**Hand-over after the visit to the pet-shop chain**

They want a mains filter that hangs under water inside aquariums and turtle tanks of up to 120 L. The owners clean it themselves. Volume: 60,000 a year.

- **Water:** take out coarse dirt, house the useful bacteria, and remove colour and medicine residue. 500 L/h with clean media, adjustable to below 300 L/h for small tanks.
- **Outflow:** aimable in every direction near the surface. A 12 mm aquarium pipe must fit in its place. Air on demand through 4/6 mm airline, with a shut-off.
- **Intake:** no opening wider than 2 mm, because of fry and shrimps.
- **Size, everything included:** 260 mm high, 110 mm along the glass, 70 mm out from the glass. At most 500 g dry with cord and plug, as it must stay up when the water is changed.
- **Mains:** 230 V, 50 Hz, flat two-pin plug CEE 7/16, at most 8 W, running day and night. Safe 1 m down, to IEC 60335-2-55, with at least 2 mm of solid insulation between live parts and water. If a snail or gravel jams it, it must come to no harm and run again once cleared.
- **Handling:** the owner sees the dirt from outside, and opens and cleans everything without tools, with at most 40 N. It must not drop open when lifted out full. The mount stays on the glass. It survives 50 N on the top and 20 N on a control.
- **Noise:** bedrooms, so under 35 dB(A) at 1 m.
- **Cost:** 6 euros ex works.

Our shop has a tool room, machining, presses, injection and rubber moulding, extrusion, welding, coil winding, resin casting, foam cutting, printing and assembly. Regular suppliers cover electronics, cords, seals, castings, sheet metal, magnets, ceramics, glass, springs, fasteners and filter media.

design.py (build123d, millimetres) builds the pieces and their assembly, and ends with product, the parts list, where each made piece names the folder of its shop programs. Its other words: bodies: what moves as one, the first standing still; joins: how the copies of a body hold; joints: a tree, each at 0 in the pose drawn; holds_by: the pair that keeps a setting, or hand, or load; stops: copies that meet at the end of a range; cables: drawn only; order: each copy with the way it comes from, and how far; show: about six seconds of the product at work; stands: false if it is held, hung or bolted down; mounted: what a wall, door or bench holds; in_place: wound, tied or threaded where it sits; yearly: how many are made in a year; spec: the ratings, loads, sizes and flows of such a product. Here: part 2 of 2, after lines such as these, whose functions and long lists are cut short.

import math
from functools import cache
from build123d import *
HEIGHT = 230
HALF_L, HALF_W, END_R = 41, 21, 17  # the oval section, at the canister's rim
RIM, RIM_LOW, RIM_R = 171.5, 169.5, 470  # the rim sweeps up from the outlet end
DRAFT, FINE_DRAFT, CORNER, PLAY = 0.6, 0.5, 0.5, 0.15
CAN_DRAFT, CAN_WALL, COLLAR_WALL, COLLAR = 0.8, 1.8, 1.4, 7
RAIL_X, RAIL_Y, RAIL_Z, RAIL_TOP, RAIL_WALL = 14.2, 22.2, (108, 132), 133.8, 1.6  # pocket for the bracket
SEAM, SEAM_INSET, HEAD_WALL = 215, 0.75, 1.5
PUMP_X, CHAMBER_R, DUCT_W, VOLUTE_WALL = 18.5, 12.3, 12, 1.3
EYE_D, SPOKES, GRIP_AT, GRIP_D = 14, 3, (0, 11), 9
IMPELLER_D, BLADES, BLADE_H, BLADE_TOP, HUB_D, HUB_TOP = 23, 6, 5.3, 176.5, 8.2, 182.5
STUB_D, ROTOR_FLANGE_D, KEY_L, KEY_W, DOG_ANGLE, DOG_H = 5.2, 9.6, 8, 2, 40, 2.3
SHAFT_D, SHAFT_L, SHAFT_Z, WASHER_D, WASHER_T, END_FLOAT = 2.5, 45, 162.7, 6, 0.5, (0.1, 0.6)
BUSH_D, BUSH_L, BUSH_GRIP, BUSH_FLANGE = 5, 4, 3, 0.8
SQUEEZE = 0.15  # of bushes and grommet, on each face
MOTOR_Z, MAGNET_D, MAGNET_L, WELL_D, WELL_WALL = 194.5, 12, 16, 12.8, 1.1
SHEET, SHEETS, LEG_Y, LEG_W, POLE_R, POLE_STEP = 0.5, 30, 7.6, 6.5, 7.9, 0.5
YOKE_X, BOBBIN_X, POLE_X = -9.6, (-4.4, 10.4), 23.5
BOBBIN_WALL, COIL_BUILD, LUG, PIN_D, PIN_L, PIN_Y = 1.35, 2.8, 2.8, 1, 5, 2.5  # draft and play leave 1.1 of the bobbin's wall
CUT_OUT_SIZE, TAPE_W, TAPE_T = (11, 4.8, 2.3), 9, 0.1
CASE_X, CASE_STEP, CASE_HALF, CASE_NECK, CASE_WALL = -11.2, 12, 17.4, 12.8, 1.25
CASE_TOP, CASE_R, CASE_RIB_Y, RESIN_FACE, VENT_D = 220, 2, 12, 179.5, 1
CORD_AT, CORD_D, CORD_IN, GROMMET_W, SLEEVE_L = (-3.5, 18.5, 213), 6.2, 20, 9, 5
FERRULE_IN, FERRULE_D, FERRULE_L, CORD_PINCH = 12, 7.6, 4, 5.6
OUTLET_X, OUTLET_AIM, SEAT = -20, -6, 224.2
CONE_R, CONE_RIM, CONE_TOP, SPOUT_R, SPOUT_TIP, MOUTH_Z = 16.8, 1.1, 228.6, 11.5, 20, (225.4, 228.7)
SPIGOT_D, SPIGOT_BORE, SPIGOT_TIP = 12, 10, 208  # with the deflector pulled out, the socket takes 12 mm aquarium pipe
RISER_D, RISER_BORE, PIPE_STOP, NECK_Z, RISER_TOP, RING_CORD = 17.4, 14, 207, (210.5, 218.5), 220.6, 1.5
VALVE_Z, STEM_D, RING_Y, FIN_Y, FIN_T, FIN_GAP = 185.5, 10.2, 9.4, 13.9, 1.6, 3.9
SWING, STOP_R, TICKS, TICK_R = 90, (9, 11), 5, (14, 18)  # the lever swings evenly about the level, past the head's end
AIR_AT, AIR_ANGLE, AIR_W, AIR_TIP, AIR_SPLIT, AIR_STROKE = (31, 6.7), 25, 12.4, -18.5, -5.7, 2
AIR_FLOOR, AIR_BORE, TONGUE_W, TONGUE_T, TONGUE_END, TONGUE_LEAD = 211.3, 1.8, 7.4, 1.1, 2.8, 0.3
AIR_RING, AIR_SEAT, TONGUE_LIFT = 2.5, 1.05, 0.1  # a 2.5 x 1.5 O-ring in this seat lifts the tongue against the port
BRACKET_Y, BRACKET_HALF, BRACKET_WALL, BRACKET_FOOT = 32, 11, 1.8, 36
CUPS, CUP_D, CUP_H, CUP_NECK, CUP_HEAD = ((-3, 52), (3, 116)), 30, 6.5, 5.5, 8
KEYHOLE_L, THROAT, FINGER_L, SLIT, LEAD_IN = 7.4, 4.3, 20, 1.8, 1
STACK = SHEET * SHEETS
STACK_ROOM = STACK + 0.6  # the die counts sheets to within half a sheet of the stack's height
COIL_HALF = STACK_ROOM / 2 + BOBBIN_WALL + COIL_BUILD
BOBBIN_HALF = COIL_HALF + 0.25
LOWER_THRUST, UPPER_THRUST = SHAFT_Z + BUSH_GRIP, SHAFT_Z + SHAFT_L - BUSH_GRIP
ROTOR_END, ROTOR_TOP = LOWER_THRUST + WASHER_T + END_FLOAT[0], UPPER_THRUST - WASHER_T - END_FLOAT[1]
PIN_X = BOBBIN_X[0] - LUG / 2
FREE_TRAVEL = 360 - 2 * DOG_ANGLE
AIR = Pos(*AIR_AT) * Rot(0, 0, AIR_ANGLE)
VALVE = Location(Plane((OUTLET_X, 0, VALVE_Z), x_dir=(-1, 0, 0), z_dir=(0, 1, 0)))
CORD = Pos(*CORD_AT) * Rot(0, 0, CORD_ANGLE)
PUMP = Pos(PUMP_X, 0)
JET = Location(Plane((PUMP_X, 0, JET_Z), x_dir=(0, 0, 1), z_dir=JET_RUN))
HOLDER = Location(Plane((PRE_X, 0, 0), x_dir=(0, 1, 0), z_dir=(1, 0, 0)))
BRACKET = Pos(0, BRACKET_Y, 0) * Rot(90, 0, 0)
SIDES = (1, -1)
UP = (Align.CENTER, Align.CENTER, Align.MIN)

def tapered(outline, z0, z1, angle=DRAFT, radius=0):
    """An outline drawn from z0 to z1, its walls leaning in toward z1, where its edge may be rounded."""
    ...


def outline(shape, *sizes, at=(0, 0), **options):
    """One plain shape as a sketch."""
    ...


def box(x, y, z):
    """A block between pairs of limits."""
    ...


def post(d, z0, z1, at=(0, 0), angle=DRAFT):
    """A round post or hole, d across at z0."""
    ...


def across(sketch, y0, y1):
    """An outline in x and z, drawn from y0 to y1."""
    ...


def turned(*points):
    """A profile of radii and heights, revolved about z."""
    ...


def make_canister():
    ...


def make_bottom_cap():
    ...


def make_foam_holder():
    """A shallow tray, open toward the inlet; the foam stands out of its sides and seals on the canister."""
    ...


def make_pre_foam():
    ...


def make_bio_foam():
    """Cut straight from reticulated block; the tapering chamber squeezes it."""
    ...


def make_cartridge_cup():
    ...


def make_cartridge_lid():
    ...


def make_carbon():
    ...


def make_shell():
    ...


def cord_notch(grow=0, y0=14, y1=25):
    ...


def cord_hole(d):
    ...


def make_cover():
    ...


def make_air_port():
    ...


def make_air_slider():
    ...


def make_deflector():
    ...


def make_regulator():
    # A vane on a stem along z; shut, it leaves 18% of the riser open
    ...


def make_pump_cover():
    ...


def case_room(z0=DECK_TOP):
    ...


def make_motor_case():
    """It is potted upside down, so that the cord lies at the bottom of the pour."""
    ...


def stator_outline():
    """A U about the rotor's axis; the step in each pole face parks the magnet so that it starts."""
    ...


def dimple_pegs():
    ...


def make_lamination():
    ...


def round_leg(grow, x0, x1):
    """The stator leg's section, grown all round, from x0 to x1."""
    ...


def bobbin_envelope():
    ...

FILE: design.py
@cache
def make_bobbin():
    (x0, x1), middle = BOBBIN_X, sum(BOBBIN_X) / 2
    with BuildSketch() as plan:
        with Locations((middle, 0)):
            Rectangle(x1 - x0, LEG_W + 2 * BOBBIN_WALL)
            with GridLocations(x1 - x0 - BOBBIN_WALL, 0, 2, 1):
                Rectangle(BOBBIN_WALL, 2 * LEG_Y - 0.2)
    window = outline(Rectangle, STACK_ROOM, LEG_W + 0.2)
    with BuildPart() as bobbin:
        add([tapered(plan.sketch, 0, BOBBIN_HALF * s, FINE_DRAFT) for s in SIDES])
        add(box((x0 - LUG, x0 + 0.5), (-PIN_Y - 1.5, PIN_Y + 1.5), (BOBBIN_HALF - LUG, BOBBIN_HALF)))
        add(bobbin_envelope(), mode=Mode.INTERSECT)
        add([tapered(window, middle, x, -FINE_DRAFT).moved(Rot(0, 90, 0)) for x in BOBBIN_X], mode=Mode.SUBTRACT)
        add([make_pin().moved(place) for place in LUG_PINS], mode=Mode.SUBTRACT)
    return bobbin.part


def make_winding():
    ends = BOBBIN_X[0] + BOBBIN_WALL, BOBBIN_X[1] - BOBBIN_WALL
    with BuildPart() as winding:
        add(round_leg(BOBBIN_WALL + COIL_BUILD, *ends))
        add(round_leg(BOBBIN_WALL, *ends), mode=Mode.SUBTRACT)
    return winding.part


def make_pin():
    """Its waist keys it in the bobbin."""
    r = PIN_D / 2
    with BuildPart() as pin:
        add(turned((0, 0), (r, 0), (r, 1), (r - 0.15, 1), (r - 0.15, 1.8), (r, 1.8), (r, PIN_L), (0, PIN_L)))
    return pin.part


def make_cut_out():
    with BuildPart() as cut_out:
        Box(*CUT_OUT_SIZE, align=UP)
    return cut_out.part


@cache
def make_coil_tape():
    """Two turns round the front coil bind the cut-out to it; they run off the coil's round corners on the tangent."""
    r, half, top = BOBBIN_WALL + COIL_BUILD, CUT_OUT_SIZE[1] / 2, COIL_HALF + CUT_OUT_SIZE[2]
    reach = Vector(half - LEG_W / 2, top - STACK_ROOM / 2)
    tangent = Vector(LEG_W / 2, STACK_ROOM / 2) + (reach.normalized() * r).rotate(Axis.Z, -math.degrees(math.acos(r / reach.length)))
    with BuildPart() as tape:
        with BuildSketch(Plane.YZ.offset(sum(BOBBIN_X) / 2)) as wrap:
            RectangleRounded(LEG_W + 2 * r, 2 * COIL_HALF, r)
            Polygon(tangent, (half, top), (-half, top), (-tangent.X, tangent.Y), align=None)
            inside = wrap.sketch_local
            offset(amount=TAPE_T)
            add(inside, mode=Mode.SUBTRACT)
        extrude(amount=TAPE_W / 2, both=True)
    return tape.part


def make_ferrule():
    """As crimped on the cord's sheath."""
    with BuildPart() as ferrule:
        add(across(outline(Circle, FERRULE_D / 2) - outline(Circle, CORD_PINCH / 2), -FERRULE_IN - FERRULE_L, -FERRULE_IN))
    return ferrule.part


COILS = [Pos(0, LEG_Y * s, MOTOR_Z) for s in SIDES]
LUG_PINS = [Pos(PIN_X, PIN_Y * s, BOBBIN_HALF - LUG) for s in SIDES]
PINS = [coil * place for coil in COILS for place in LUG_PINS]
CUT_OUT = Pos(sum(BOBBIN_X) / 2, -LEG_Y, MOTOR_Z + COIL_HALF)
SHEET_PLACES = [Pos(PUMP_X, 0, MOTOR_Z - STACK / 2 + k * SHEET) for k in range(SHEETS)]


def make_potting():
    with BuildPart() as resin:
        add(case_room(RESIN_FACE))
        add(tapered(stator_outline(), 0, STACK, 0).moved(SHEET_PLACES[0]), mode=Mode.SUBTRACT)
        add([peg.moved(SHEET_PLACES[-1]) for peg in dimple_pegs()], mode=Mode.SUBTRACT)
        add([part.moved(coil) for coil in COILS for part in (bobbin_envelope(), make_winding())], mode=Mode.SUBTRACT)
        add([make_pin().moved(place) for place in PINS] + [make_cut_out().moved(CUT_OUT)], mode=Mode.SUBTRACT)
        add(make_coil_tape().moved(COILS[1]), mode=Mode.SUBTRACT)
        add([part.moved(CORD) for part in (make_grommet(), make_ferrule(), cord_hole(CORD_D))], mode=Mode.SUBTRACT)
    return resin.part


@cache
def make_grommet():
    """It dams the resin and eases the cord, which runs along its y; its flange lies between motor case and shell."""
    case, outside = CASE_HALF - 0.25, HALF_W - SEAM_INSET + PLAY
    with BuildPart() as grommet:
        for layer in (cord_notch(SQUEEZE, case - CASE_WALL - 0.3, outside), cord_notch(1, case, case + 0.9)):
            add(layer.moved(CORD.inverse()))
        add(post(GROMMET_W, 0, SLEEVE_L, angle=3).moved(Rot(-90, 0, 0)))
        add(cord_hole(CORD_D - 2 * SQUEEZE), mode=Mode.SUBTRACT)
    return grommet.part


@cache
def make_magnet():
    with BuildPart() as magnet:
        Cylinder(MAGNET_D / 2, MAGNET_L)
        Cylinder(STUB_D / 2, MAGNET_L, mode=Mode.SUBTRACT)
        with Locations((0, 0, MAGNET_L / 2)):
            Box(KEY_L, KEY_W, KEY_W, mode=Mode.SUBTRACT)  # key notch
    return magnet.part


def dog(z, angle):
    """One tooth of the starting clutch, standing on z."""
    with BuildPart() as tooth:
        with BuildSketch(Plane.XZ.rotated((0, 0, angle - DOG_ANGLE / 2))):
            with Locations((STUB_D / 2, z)):
                Rectangle((HUB_D - STUB_D) / 2 + 0.3, DOG_H, align=Align.MIN)
        revolve(axis=Axis.Z, revolution_arc=DOG_ANGLE)
    return tooth.part


@cache
def make_rotor_core():
    """About the middle of the magnet."""
    half, r, rim = MAGNET_L / 2, STUB_D / 2, ROTOR_FLANGE_D / 2
    end, flange, top = ROTOR_END - MOTOR_Z, HUB_TOP + DOG_H + 0.2 - MOTOR_Z, ROTOR_TOP - MOTOR_Z
    with BuildPart() as core:
        add(turned((0, end), (r, end), (r, flange), (rim, flange), (rim, -half), (r, -half), (r, half), (rim, half), (rim, top), (0, top)))
        add([box((-KEY_L / 2, KEY_L / 2), (-KEY_W / 2, KEY_W / 2), (half - KEY_W / 2, half)), dog(flange - DOG_H, 0)])
        # The stub is slit and has a narrow barb on each half, over which the impeller snaps; the shaft then locks them
        add(turned((0, end), (r - 0.1, end), (r + 0.5, end + 0.9), (r + 0.5, end + 1.2), (0, end + 1.2)) & box((-rim, rim), (-1.5, 1.5), (end, 0)))
        add([post(SHAFT_D + 0.2, end, top, angle=0), box((-0.55, 0.55), (-rim, rim), (end, end + 8))], mode=Mode.SUBTRACT)
        # The slit's edges are bevelled, so that they draw water onto the thrust washer
        add(across(outline(Polygon, (-0.95, end), (0.95, end), (0, end + 0.6), align=None), -rim, rim), mode=Mode.SUBTRACT)
    return core.part


@cache
def make_impeller():
    """The blades hang from z = 0; below them the hub is a finger grip, by which the rotor is pulled out."""
    top, foot = HUB_TOP - BLADE_TOP, ROTOR_END + 1.3 - BLADE_TOP
    blade = tapered(outline(Rectangle, IMPELLER_D / 2 - 3, 1.3, at=(IMPELLER_D / 4 + 1.5, 0)), 0, -BLADE_H)
    with BuildPart() as impeller:
        add([post(HUB_D, 0, foot), post(HUB_D + 0.8, 0, top), dog(top, DOG_ANGLE)])
        with PolarLocations(0, BLADES):
            add(blade)
        add(post(STUB_D + 0.25, foot, top + DOG_H, angle=-FINE_DRAFT), mode=Mode.SUBTRACT)
    return impeller.part


def make_shaft():
    with BuildPart() as shaft:
        Cylinder(SHAFT_D / 2, SHAFT_L, align=UP)
        chamfer(shaft.edges().filter_by(GeomType.CIRCLE), 0.4)
    return shaft.part


def make_washer():
    with BuildPart() as washer:
        Cylinder(WASHER_D / 2, WASHER_T, align=UP)
        Cylinder(SHAFT_D / 2 + 0.1, WASHER_T, align=UP, mode=Mode.SUBTRACT)
    return washer.part

@cache
def make_bush():
    """Its face is at z = 0. The six corners of its shank grip the seat; the flats vent it, and leave the rubber room."""
    r, bore = BUSH_D / 2 + SQUEEZE, SHAFT_D / 2 - 0.1
    with BuildPart() as bush:
        add(tapered(outline(RegularPolygon, r, 6), -BUSH_L, -BUSH_FLANGE, 0))
        add(post(2 * r - 1.4, -BUSH_L, 0, angle=-35), mode=Mode.INTERSECT)
        add(post(2 * r + 1.8, -BUSH_FLANGE, 0, angle=0))
        # A funnel finds the shaft's tip
        add(turned((0, 0), (2.3, 0), (bore, -0.9), (bore, -BUSH_GRIP), (0, -BUSH_GRIP)), mode=Mode.SUBTRACT)
    return bush.part


def make_o_ring(bore, cord):
    with BuildPart() as ring:
        Torus((bore + cord) / 2, cord / 2)
    return ring.part


# Mount and plug

BRACKET_DEPTH = BRACKET_Y - HALF_W + 2
BRACKET_RIM = Plane(Pos(0, RIM, BRACKET_Y - HALF_W - 0.1) * Rot(-CAN_DRAFT, 0, 0))


def bracket_slits():
    """They free a spring finger in each side wall."""
    x, y = BRACKET_HALF - BRACKET_WALL, RAIL_TOP
    corner = [(x - SLIT, y - SLIT), (x + 3, y - SLIT), (x + 3, y), (x, y), (x, y + FINGER_L), (x - SLIT, y + FINGER_L)]
    slit = tapered(outline(Polygon, *corner, align=None), BRACKET_DEPTH, 0)
    return [slit, slit.mirror(Plane.YZ)]


@cache
def make_bracket():
    """A hat-shaped tray in x and y, with its back on z = 0."""
    depth, top = BRACKET_Y - RAIL_Y + 0.1, RAIL_Z[1] + FINGER_L + 6
    with BuildPart() as bracket:
        tray = (0, (top + BRACKET_FOOT) / 2)
        add(tapered(outline(RectangleRounded, 2 * BRACKET_HALF, top - BRACKET_FOOT, 2.5, at=tray), BRACKET_DEPTH, 0))
        # Flanges, bevelled at the top to find the rails
        flange = box((PLAY - RAIL_X, RAIL_X - PLAY), (RAIL_Z[1] - 20, RAIL_Z[1]), (depth, BRACKET_DEPTH + 2))
        add(flange.chamfer(LEAD_IN, None, flange.edges().group_by(Axis.Y)[-1].sort_by(Axis.Z)[:3]))
        # Barbs that click over the top of the rails, and let go when the filter is lifted
        x, z = BRACKET_HALF, RAIL_TOP
        barb = [(x - 0.5, z - 0.9), (x + 0.8, z + 0.8), (x + 0.8, z + 1.4), (x - 0.5, z + 6)]
        add(tapered(outline(Polygon, *barb, *[(-u, v) for u, v in barb[::-1]], align=None), BRACKET_DEPTH, 0))
        add(bracket_slits(), mode=Mode.SUBTRACT)
        add(tapered(outline(RectangleRounded, 2 * (BRACKET_HALF - BRACKET_WALL), top - BRACKET_FOOT - 2 * BRACKET_WALL, 1, at=tray), BRACKET_DEPTH, BRACKET_WALL, radius=CORNER), mode=Mode.SUBTRACT)
        # A ramp on the foot wall lets the canister's foot ride over it
        with BuildSketch(Plane.YZ):
            foot = BRACKET_FOOT + BRACKET_WALL
            Polygon((foot - LEAD_IN, BRACKET_DEPTH), (foot + 0.3, BRACKET_DEPTH - 1.5), (foot + 0.3, BRACKET_DEPTH), align=None)
        extrude(amount=BRACKET_HALF - BRACKET_WALL - 1, both=True, mode=Mode.SUBTRACT)
        # Its rim lies against the canister
        split(bisect_by=BRACKET_RIM, keep=Keep.BOTTOM)
        # Keyholes, whose throats pinch the cups' necks; they lie across the lift, and open opposite ways
        with BuildSketch():
            for x, z in CUPS:
                with Locations(Pos(x, z) * Rot(0, 0, 180 * (x > 0))):
                    Circle(CUP_NECK / 2)
                    Rectangle(KEYHOLE_L, THROAT, align=(Align.MIN, Align.CENTER))
                    with Locations((KEYHOLE_L, 0)):
                        Circle(CUP_HEAD / 2 + 0.2)
        extrude(amount=BRACKET_WALL, mode=Mode.SUBTRACT)
    return bracket.part

@cache
def make_suction_cup():
    r, neck, head = CUP_D / 2, CUP_NECK / 2, CUP_HEAD / 2
    with BuildPart() as cup:
        with BuildSketch(Plane.XZ):
            with BuildLine():
                stem = Polyline((5, -1.5), (5, 0), (neck, 0), (neck, BRACKET_WALL), (head, BRACKET_WALL), (head - 0.8, 4), (0, 4), (0, -3))
                ThreePointArc(stem @ 1, (r / 2, -3.9), (r - 0.6, -CUP_H))
                lip = Polyline((r - 0.6, -CUP_H), (r, -CUP_H), (r, 0.7 - CUP_H))
                ThreePointArc(lip @ 1, (10, -3.1), stem @ 0)
            make_face()
        revolve(axis=Axis.Z)
    return cup.part


def make_plug():
    """Flat plug CEE 7/16: 4 mm pins, 18.6 apart; the cord leaves along +y."""
    with BuildPart() as plug:
        for y, width, height in ((0, 35.3, 13.7), (19, 35.3, 13.7), (34, 17, 10)):
            with BuildSketch(Plane.XZ.offset(-y)):
                w, h = width / 2, height / 2
                Polygon((-w, 0), (4.6 - w, -h), (w - 4.6, -h), (w, 0), (w - 4.6, h), (4.6 - w, h), align=None)
        loft(ruled=True)
        add([across(outline(Circle, 2, at=(9.3 * s, 0)), 0, -19) for s in SIDES])
        add(across(outline(Circle, CORD_D / 2 + 1.3), 34, 52))
    return plug.part


PLUG = Pos(-48, 100, 6.85) * Rot(0, 0, 215)

if __name__ == "__main__":
    winding, pin, washer = make_winding(), make_pin(), make_washer()
    assembly = Compound(children=[
        Pos() * make_canister(),  # Canister-1
        Pos() * make_bottom_cap(),  # Bottom cap-1
        HOLDER * make_foam_holder(),  # Foam holder-1
        HOLDER * make_pre_foam(),  # Pre-filter foam-1
        Pos() * make_bio_foam(),  # Bio foam-1
        Pos() * make_cartridge_cup(),  # Cartridge cup-1
        Pos() * make_cartridge_lid(),  # Cartridge lid-1
        Pos() * make_carbon(),  # Carbon-1
        Pos() * make_shell(),  # Head shell-1
        Pos() * make_cover(),  # Top cover-1
        AIR * make_air_port(),  # Air port-1
        AIR * Pos(0, 0, TONGUE_LIFT) * make_air_slider(),  # Air slider-1
        Pos(*AIR_AT, AIR_FLOOR + (TONGUE_LIFT - AIR_SEAT) / 2) * make_o_ring(AIR_RING, RING_CORD),  # Air O-ring-1
        Pos(OUTLET_X, 0) * Rot(0, 0, OUTLET_AIM) * make_deflector(),  # Deflector-1
        Pos(OUTLET_X, 0, NECK_Z[1] + 1) * make_o_ring(SPIGOT_D, RING_CORD),  # Outlet O-ring-1
        VALVE * make_regulator(),  # Flow regulator-1
        VALVE * Pos(0, 0, RING_Y) * make_o_ring(8, RING_CORD),  # Regulator O-ring-1
        Pos() * make_pump_cover(),  # Pump cover-1
        Pos() * make_motor_case(),  # Motor case-1
        *[place * make_lamination() for place in SHEET_PLACES],  # Lamination
        *[coil * make_bobbin() for coil in COILS],  # Bobbin
        *[coil * winding for coil in COILS],  # Winding
        *[place * pin for place in PINS],  # Terminal pin
        CUT_OUT * make_cut_out(),  # Thermal cut-out-1
        COILS[1] * make_coil_tape(),  # Coil tape-1
        Pos() * make_potting(),  # Potting-1
        CORD * make_grommet(),  # Cord grommet-1
        CORD * make_ferrule(),  # Cord ferrule-1
        PUMP * Pos(0, 0, MOTOR_Z) * make_magnet(),  # Magnet-1
        PUMP * Pos(0, 0, MOTOR_Z) * make_rotor_core(),  # Rotor core-1
        PUMP * Pos(0, 0, BLADE_TOP) * make_impeller(),  # Impeller-1
        PUMP * Pos(0, 0, SHAFT_Z) * make_shaft(),  # Shaft-1
        *[Pos(PUMP_X, 0, z) * washer for z in (LOWER_THRUST, UPPER_THRUST - WASHER_T)],  # Thrust washer
        PUMP * Pos(0, 0, LOWER_THRUST) * make_bush(),  # Shaft bush-1
        PUMP * Pos(0, 0, UPPER_THRUST) * Rot(180, 0, 0) * make_bush(),  # Shaft bush-2
        BRACKET * make_bracket(),  # Bracket-1
        *[BRACKET * Pos(*at) * make_suction_cup() for at in CUPS],  # Suction cup
        PLUG * make_plug(),  # Mains plug-1
    ])


def made(name, material, finish):
    return {name: {"folder": name.lower().replace(" ", "_").replace("-", "_"), "material": material, "finish": finish}}


def put(names, way, travel):
    return {"put": [names] if isinstance(names, str) else names, "from": way, "travel": travel}


def wire(d, finish, *stops):
    return {"d": d, "finish": finish, "through": [["filter", list(at), list(way)] for at, way in stops]}


BLACK, SMOKE = "#15161a plastic", "clear #6f9484"
TOP, BELOW, BACK, FRONT, RIGHT, LEFT = [0, 0, 1], [0, 0, -1], [0, 1, 0], [0, -1, 0], [1, 0, 0], [-1, 0, 0]
SHEET_NAMES = [f"Lamination-{k + 1}" for k in range(SHEETS)]
PIN_TIPS = [tuple((place * Pos(0, 0, PIN_L - 0.5)).position) for place in PINS]
CORD_END, CORD_OUT = [(CORD * Pos(0, y)).position for y in (-CORD_IN, SLEEVE_L - 1)]
CORD_WAY = CORD.y_axis.direction
CUT_OUT_LEADS = [tuple((CUT_OUT * Pos(-5.5, y, 1.2)).position) for y in SIDES]
SLIDE = [-math.cos(math.radians(AIR_ANGLE)), -math.sin(math.radians(AIR_ANGLE)), 0]

product = {
    "name": "Internal aquarium filter",
    "yearly": 60000,
    "pieces": {
        **made("Canister", "SAN", SMOKE), **made("Bottom cap", "ABS", BLACK), **made("Foam holder", "SAN", "clear"),
        **made("Pre-filter foam", "foam", "#5fb0e6 foam"), **made("Bio foam", "foam", "#04409c foam"),
        **made("Cartridge cup", "PP", "#28332f plastic"), **made("Cartridge lid", "PP", "#28332f plastic"),
        **made("Head shell", "ABS", BLACK), **made("Top cover", "ABS", BLACK), **made("Deflector", "ABS", BLACK),
        **made("Air port", "ABS", BLACK), **made("Air slider", "acetal (POM)", BLACK), **made("Flow regulator", "acetal (POM)", BLACK),
        **made("Pump cover", "ABS", BLACK), **made("Motor case", "ABS V0", BLACK), **made("Lamination", "electrical steel M400-50A", "steel"),
        **made("Bobbin", "PBT-GF30 V0", "white plastic"), **made("Rotor core", "acetal (POM)", "white plastic"),
        **made("Impeller", "PP", "white plastic"), **made("Shaft bush", "rubber EPDM", "black rubber"),
        **made("Cord grommet", "rubber CR", "black rubber"), **made("Bracket", "ABS", BLACK), **made("Suction cup", "TPE", "black rubber"),
        "Carbon": {"bought": "activated carbon pellets, 4 mm", "material": "carbon", "finish": "black", "grams": 15},
        "Air O-ring": {"bought": "ORING 2.5x1.5", "material": "rubber NBR"},
        "Outlet O-ring": {"bought": "ORING 12x1.5", "material": "rubber NBR"},
        "Regulator O-ring": {"bought": "ORING 8x1.5", "material": "rubber NBR"},
        "Winding": {"bought": "enamelled copper wire 0.06 mm, wound to a coil of 5700 turns, 2140 ohm, 115 V 3 W", "material": "copper", "finish": "copper", "grams": 9},
        "Terminal pin": {"bought": "tinned solder pin 1 x 5, waisted", "material": "brass C260", "finish": "tin", "grams": 0.03},
        "Thermal cut-out": {"bought": "self-resetting bimetal thermal cut-out 75 C, 250 V 2 A, insulated case and leads", "finish": "white plastic", "grams": 0.4},
        "Coil tape": {"bought": "self-adhesive polyester coil tape 9 x 0.05, class B, two turns", "material": "PET", "finish": "yellow plastic", "grams": 0.1},
        "Cord ferrule": {"bought": "crimp ferrule for 6 mm cord, 4 long", "material": "aluminium", "finish": "aluminium", "grams": 0.2},
        "Potting": {"bought": "epoxy potting resin", "material": "resin", "finish": "black plastic", "grams": 20},
        "Thrust washer": {"bought": "ISO7089 M2.5", "material": "stainless steel 316"},
        "Magnet": {"bought": "ferrite rotor magnet 12 x 5.2 x 16, two poles across", "material": "ferrite", "finish": "dark grey", "grams": 7},
        "Shaft": {"bought": "ground alumina pump shaft 2.5 x 45, chamfered", "material": "ceramic", "finish": "white", "grams": 0.85},
        "Mains plug": {"bought": "two-pin mains plug CEE 7/16, 250 V 2.5 A, on 1.5 m of rubber cord H05RN-F 2 x 0.75 mm2", "material": "pvc", "finish": "black plastic", "grams": 96},
    },
    "bodies": {"filter": [], "outlet": ["Deflector-1"], "regulator": ["Flow regulator-1", "Regulator O-ring-1"], "slider": ["Air slider-1"],
               "rotor": ["Rotor core-1", "Magnet-1"], "impeller": ["Impeller-1"]},
    "joins": [
        ["Canister-1", "Head shell-1", "snap"], ["Bottom cap-1", "Canister-1", "snap"], ["Top cover-1", "Head shell-1", "snap"],
        ["Pump cover-1", "Head shell-1", "snap"], ["Air port-1", "Top cover-1", "weld"], ["Cartridge lid-1", "Cartridge cup-1", "weld"],
        ["Canister-1", "Bracket-1", "snap"], ["Rotor core-1", "Magnet-1", "overmould"],
        ["Bio foam-1", "Canister-1", "press"], ["Pre-filter foam-1", "Foam holder-1", "press"], ["Deflector-1", "Head shell-1", "snap"], ["Impeller-1", "Rotor core-1", "snap"],
        ["Motor case-1", "Head shell-1", "weld"], *[[a, b, "press"] for a, b in zip(SHEET_NAMES, SHEET_NAMES[1:])],
        ["Shaft bush-1", "Pump cover-1", "press"], ["Shaft bush-2", "Motor case-1", "press"],
        ["Shaft-1", "Shaft bush-1", "press"], ["Shaft-1", "Shaft bush-2", "press"],
        ["Potting-1", "Motor case-1", "glue"], ["Potting-1", "Cord grommet-1", "glue"], ["Cord grommet-1", "Motor case-1", "press"],
        *[[f"Winding-{k}", f"Bobbin-{k}", "linked"] for k in (1, 2)],
        ["Coil tape-1", "Winding-2", "tie"], ["Coil tape-1", "Thermal cut-out-1", "glue"],
        *[[f"Terminal pin-{k + 1}", f"Bobbin-{k // 2 + 1}", "overmould"] for k in range(4)],
        *[[f"Suction cup-{k}", "Bracket-1", "snap"] for k in (1, 2)],
    ],
    "joints": [
        {"name": "aim", "type": "hinge", "on": "filter", "moves": "outlet", "at": [OUTLET_X, 0, SEAT], "axis": TOP, "holds_by": ["Outlet O-ring-1", "Deflector-1"]},
        {"name": "flow", "type": "hinge", "on": "filter", "moves": "regulator", "at": [OUTLET_X, FIN_Y, VALVE_Z], "axis": FRONT,
         "range": [0, SWING], "holds_by": ["Regulator O-ring-1", "Head shell-1"]},
        {"name": "air", "type": "slide", "on": "filter", "moves": "slider", "at": [*AIR_AT, AIR_FLOOR], "axis": SLIDE, "range": [0, AIR_STROKE],
         "holds_by": ["Air O-ring-1", "Air slider-1"]},
        {"name": "motor", "type": "hinge", "on": "filter", "moves": "rotor", "at": [PUMP_X, 0, MOTOR_Z], "axis": TOP},
        {"name": "clutch", "type": "hinge", "on": "rotor", "moves": "impeller", "at": [PUMP_X, 0, HUB_TOP], "axis": TOP, "range": [0, FREE_TRAVEL]},
    ],
    "stops": [
        *[{"joint": "flow", "at": at, "between": ["Flow regulator-1", "Head shell-1"]} for at in (0, SWING)],
        {"joint": "air", "at": 0, "between": ["Air slider-1", "Air port-1"]},
        {"joint": "air", "at": AIR_STROKE, "between": ["Air slider-1", "Top cover-1"]},
        *[{"joint": "clutch", "at": at, "between": ["Impeller-1", "Rotor core-1"]} for at in (0, FREE_TRAVEL)],
    ],
    # Cord; live through the cut-out to the front coil's start; an insulated link from its finish, behind the neutral pin, to the
    # back coil's finish, so that the like-wound coils make opposite poles; neutral from the back coil's start; the four ends of the windings.
    "cables": [
        wire(CORD_D, "black rubber", (CORD_END, CORD_WAY), (CORD_OUT, CORD_WAY), ((-21, 32, 207), [-0.7, 0, -0.7]), ((-28, 32, 180), BELOW),
             ((-8, 45, 32), BELOW), ((PLUG * Pos(0, 52)).position, PLUG.y_axis.direction * -1)),
        wire(1.6, "brown plastic", (CORD_END, -CORD_WAY), ((3, -7, 212), LEFT), (CUT_OUT_LEADS[0], BELOW)),
        wire(1, "white plastic", (CUT_OUT_LEADS[1], LEFT), (PIN_TIPS[3], LEFT)),
        wire(1, "white plastic", (PIN_TIPS[2], BACK), ((PIN_X - 1.6, PIN_TIPS[1][1], PIN_TIPS[1][2] - 0.4), BACK), (PIN_TIPS[0], RIGHT)),
        wire(1.6, "blue plastic", (CORD_END, -CORD_WAY), ((2, -3.5, 213), LEFT), ((PIN_X, 1, 211), BACK), (PIN_TIPS[1], BELOW)),
        *[wire(0.3, "copper", (tip, RIGHT), ((BOBBIN_X[0] + 2, tip[1], MOTOR_Z + COIL_HALF), BELOW)) for tip in PIN_TIPS],
    ],
    "order": [
        {"put": ["Head shell-1"]},
        {"group": "valve", "steps": [{"put": ["Flow regulator-1"]}, put("Regulator O-ring-1", FRONT, 20)]},
        put("@valve", BACK, 35),
        # The pins stand in the mould and the bobbin is moulded round them
        *[{"group": f"coil {k}", "steps": [{"put": [f"Bobbin-{k}"]}, put([f"Terminal pin-{2 * k - 1}", f"Terminal pin-{2 * k}"], TOP, 8),
                                           {"put": [f"Winding-{k}"], "in_place": "wound"}]} for k in (1, 2)],
        {"group": "taped coil", "steps": [{"put": ["@coil 2"]}, put("Thermal cut-out-1", TOP, 8), {"put": ["Coil tape-1"], "in_place": "wound"}]},
        # The sheets are stacked and interlocked in the die, and leave it as one core
        {"group": "stator", "steps": [{"put": SHEET_NAMES[:1]}, *[put(name, TOP, 5) for name in SHEET_NAMES[1:]],
                                      put("@coil 1", RIGHT, 35), put("@taped coil", RIGHT, 35)]},
        # The cord is threaded in, crimped, soldered on and pressed into its fork before the stator goes in; the plug is listed last
        {"group": "motor", "steps": [{"put": ["Motor case-1"]}, put("Cord grommet-1", list(CORD_WAY), 15), put("Cord ferrule-1", BELOW, 45),
                                     put("@stator", BELOW, 40), {"put": ["Potting-1"], "in_place": "poured"}]},
        put("@motor", TOP, 50),
        put("Outlet O-ring-1", TOP, 10),
        {"group": "cover", "steps": [{"put": ["Top cover-1"]}, put("Air O-ring-1", TOP, 15), put("Air slider-1", TOP, 15), put("Air port-1", TOP, 15)]},
        put("@cover", TOP, 20),
        put("Deflector-1", TOP, 20),
        # The core is moulded through the magnet, not pushed in
        {"group": "rotor", "steps": [{"put": ["Magnet-1"]}, put("Rotor core-1", BELOW, 40), put("Impeller-1", BELOW, 25), put("Shaft-1", BELOW, 50),
                                     put("Thrust washer-2", TOP, 8), put("Thrust washer-1", BELOW, 8),
                                     put("Shaft bush-2", TOP, 8), put("Shaft bush-1", BELOW, 8)]},
        put("@rotor", BELOW, 50),
        put("Pump cover-1", BELOW, 25),
        {"group": "pre-filter", "steps": [{"put": ["Foam holder-1"]}, put("Pre-filter foam-1", LEFT, 12)]},
        # The pellets are poured into the upturned cup
        {"group": "cartridge", "steps": [{"put": ["Cartridge cup-1"]}, put("Carbon-1", BELOW, 35), put("Cartridge lid-1", BELOW, 10)]},
        {"group": "canister", "steps": [{"put": ["Canister-1"]}, put("Bottom cap-1", BELOW, 20), put("@pre-filter", TOP, 175),
                                        put("Bio foam-1", TOP, 175), put("@cartridge", TOP, 60)]},
        put("@canister", BELOW, 30),
        {"group": "mount", "steps": [{"put": ["Bracket-1"]}, *[{"put": [f"Suction cup-{k}"], "path": [[KEYHOLE_L * s, 0, 0], [0, 10, 0]]} for k, s in enumerate(SIDES, 1)]]},
        put("@mount", BELOW, 160),
        put("Mains plug-1", TOP, 20),
    ],
    "show": [
        {"move": {"motor": 720, "aim": -84}, "seconds": 1.5},
        {"move": {"motor": 1440, "aim": 96, "air": AIR_STROKE}, "seconds": 2},
        {"move": {"motor": 2160, "flow": SWING}, "seconds": 1.2},
        {"move": {"motor": 2880, "aim": 0, "flow": 0, "air": 0}, "seconds": 1.5},
    ],
    "stands": False,
    "mounted": ["Suction cup-1", "Suction cup-2"],
    "spec": {
        "volts": 230, "watts": 6, "ip": 68, "size": [None, None, HEIGHT], "grams": 410,
        "loads": [{"on": "Deflector-1", "newtons": 50, "way": BELOW}, {"on": "Top cover-1", "newtons": 50, "way": BELOW}, {"joint": "flow", "newtons": 20}],
        "flows": [{"of": "water", "bar": 0.065, "in": [-33, 0, 25], "out": [OUTLET_X - 1, -8, sum(MOUTH_Z) / 2], "open": {"flow": 0}},
                  {"of": "air", "bar": 0.01, "in": [*AIR_AT, AIR_FLOOR + 3], "out": list((JET * Pos(0, 0, EYE_D / 2 + 2.5)).position), "open": {"air": AIR_STROKE}, "shut": {"air": 0}}],
    },
}
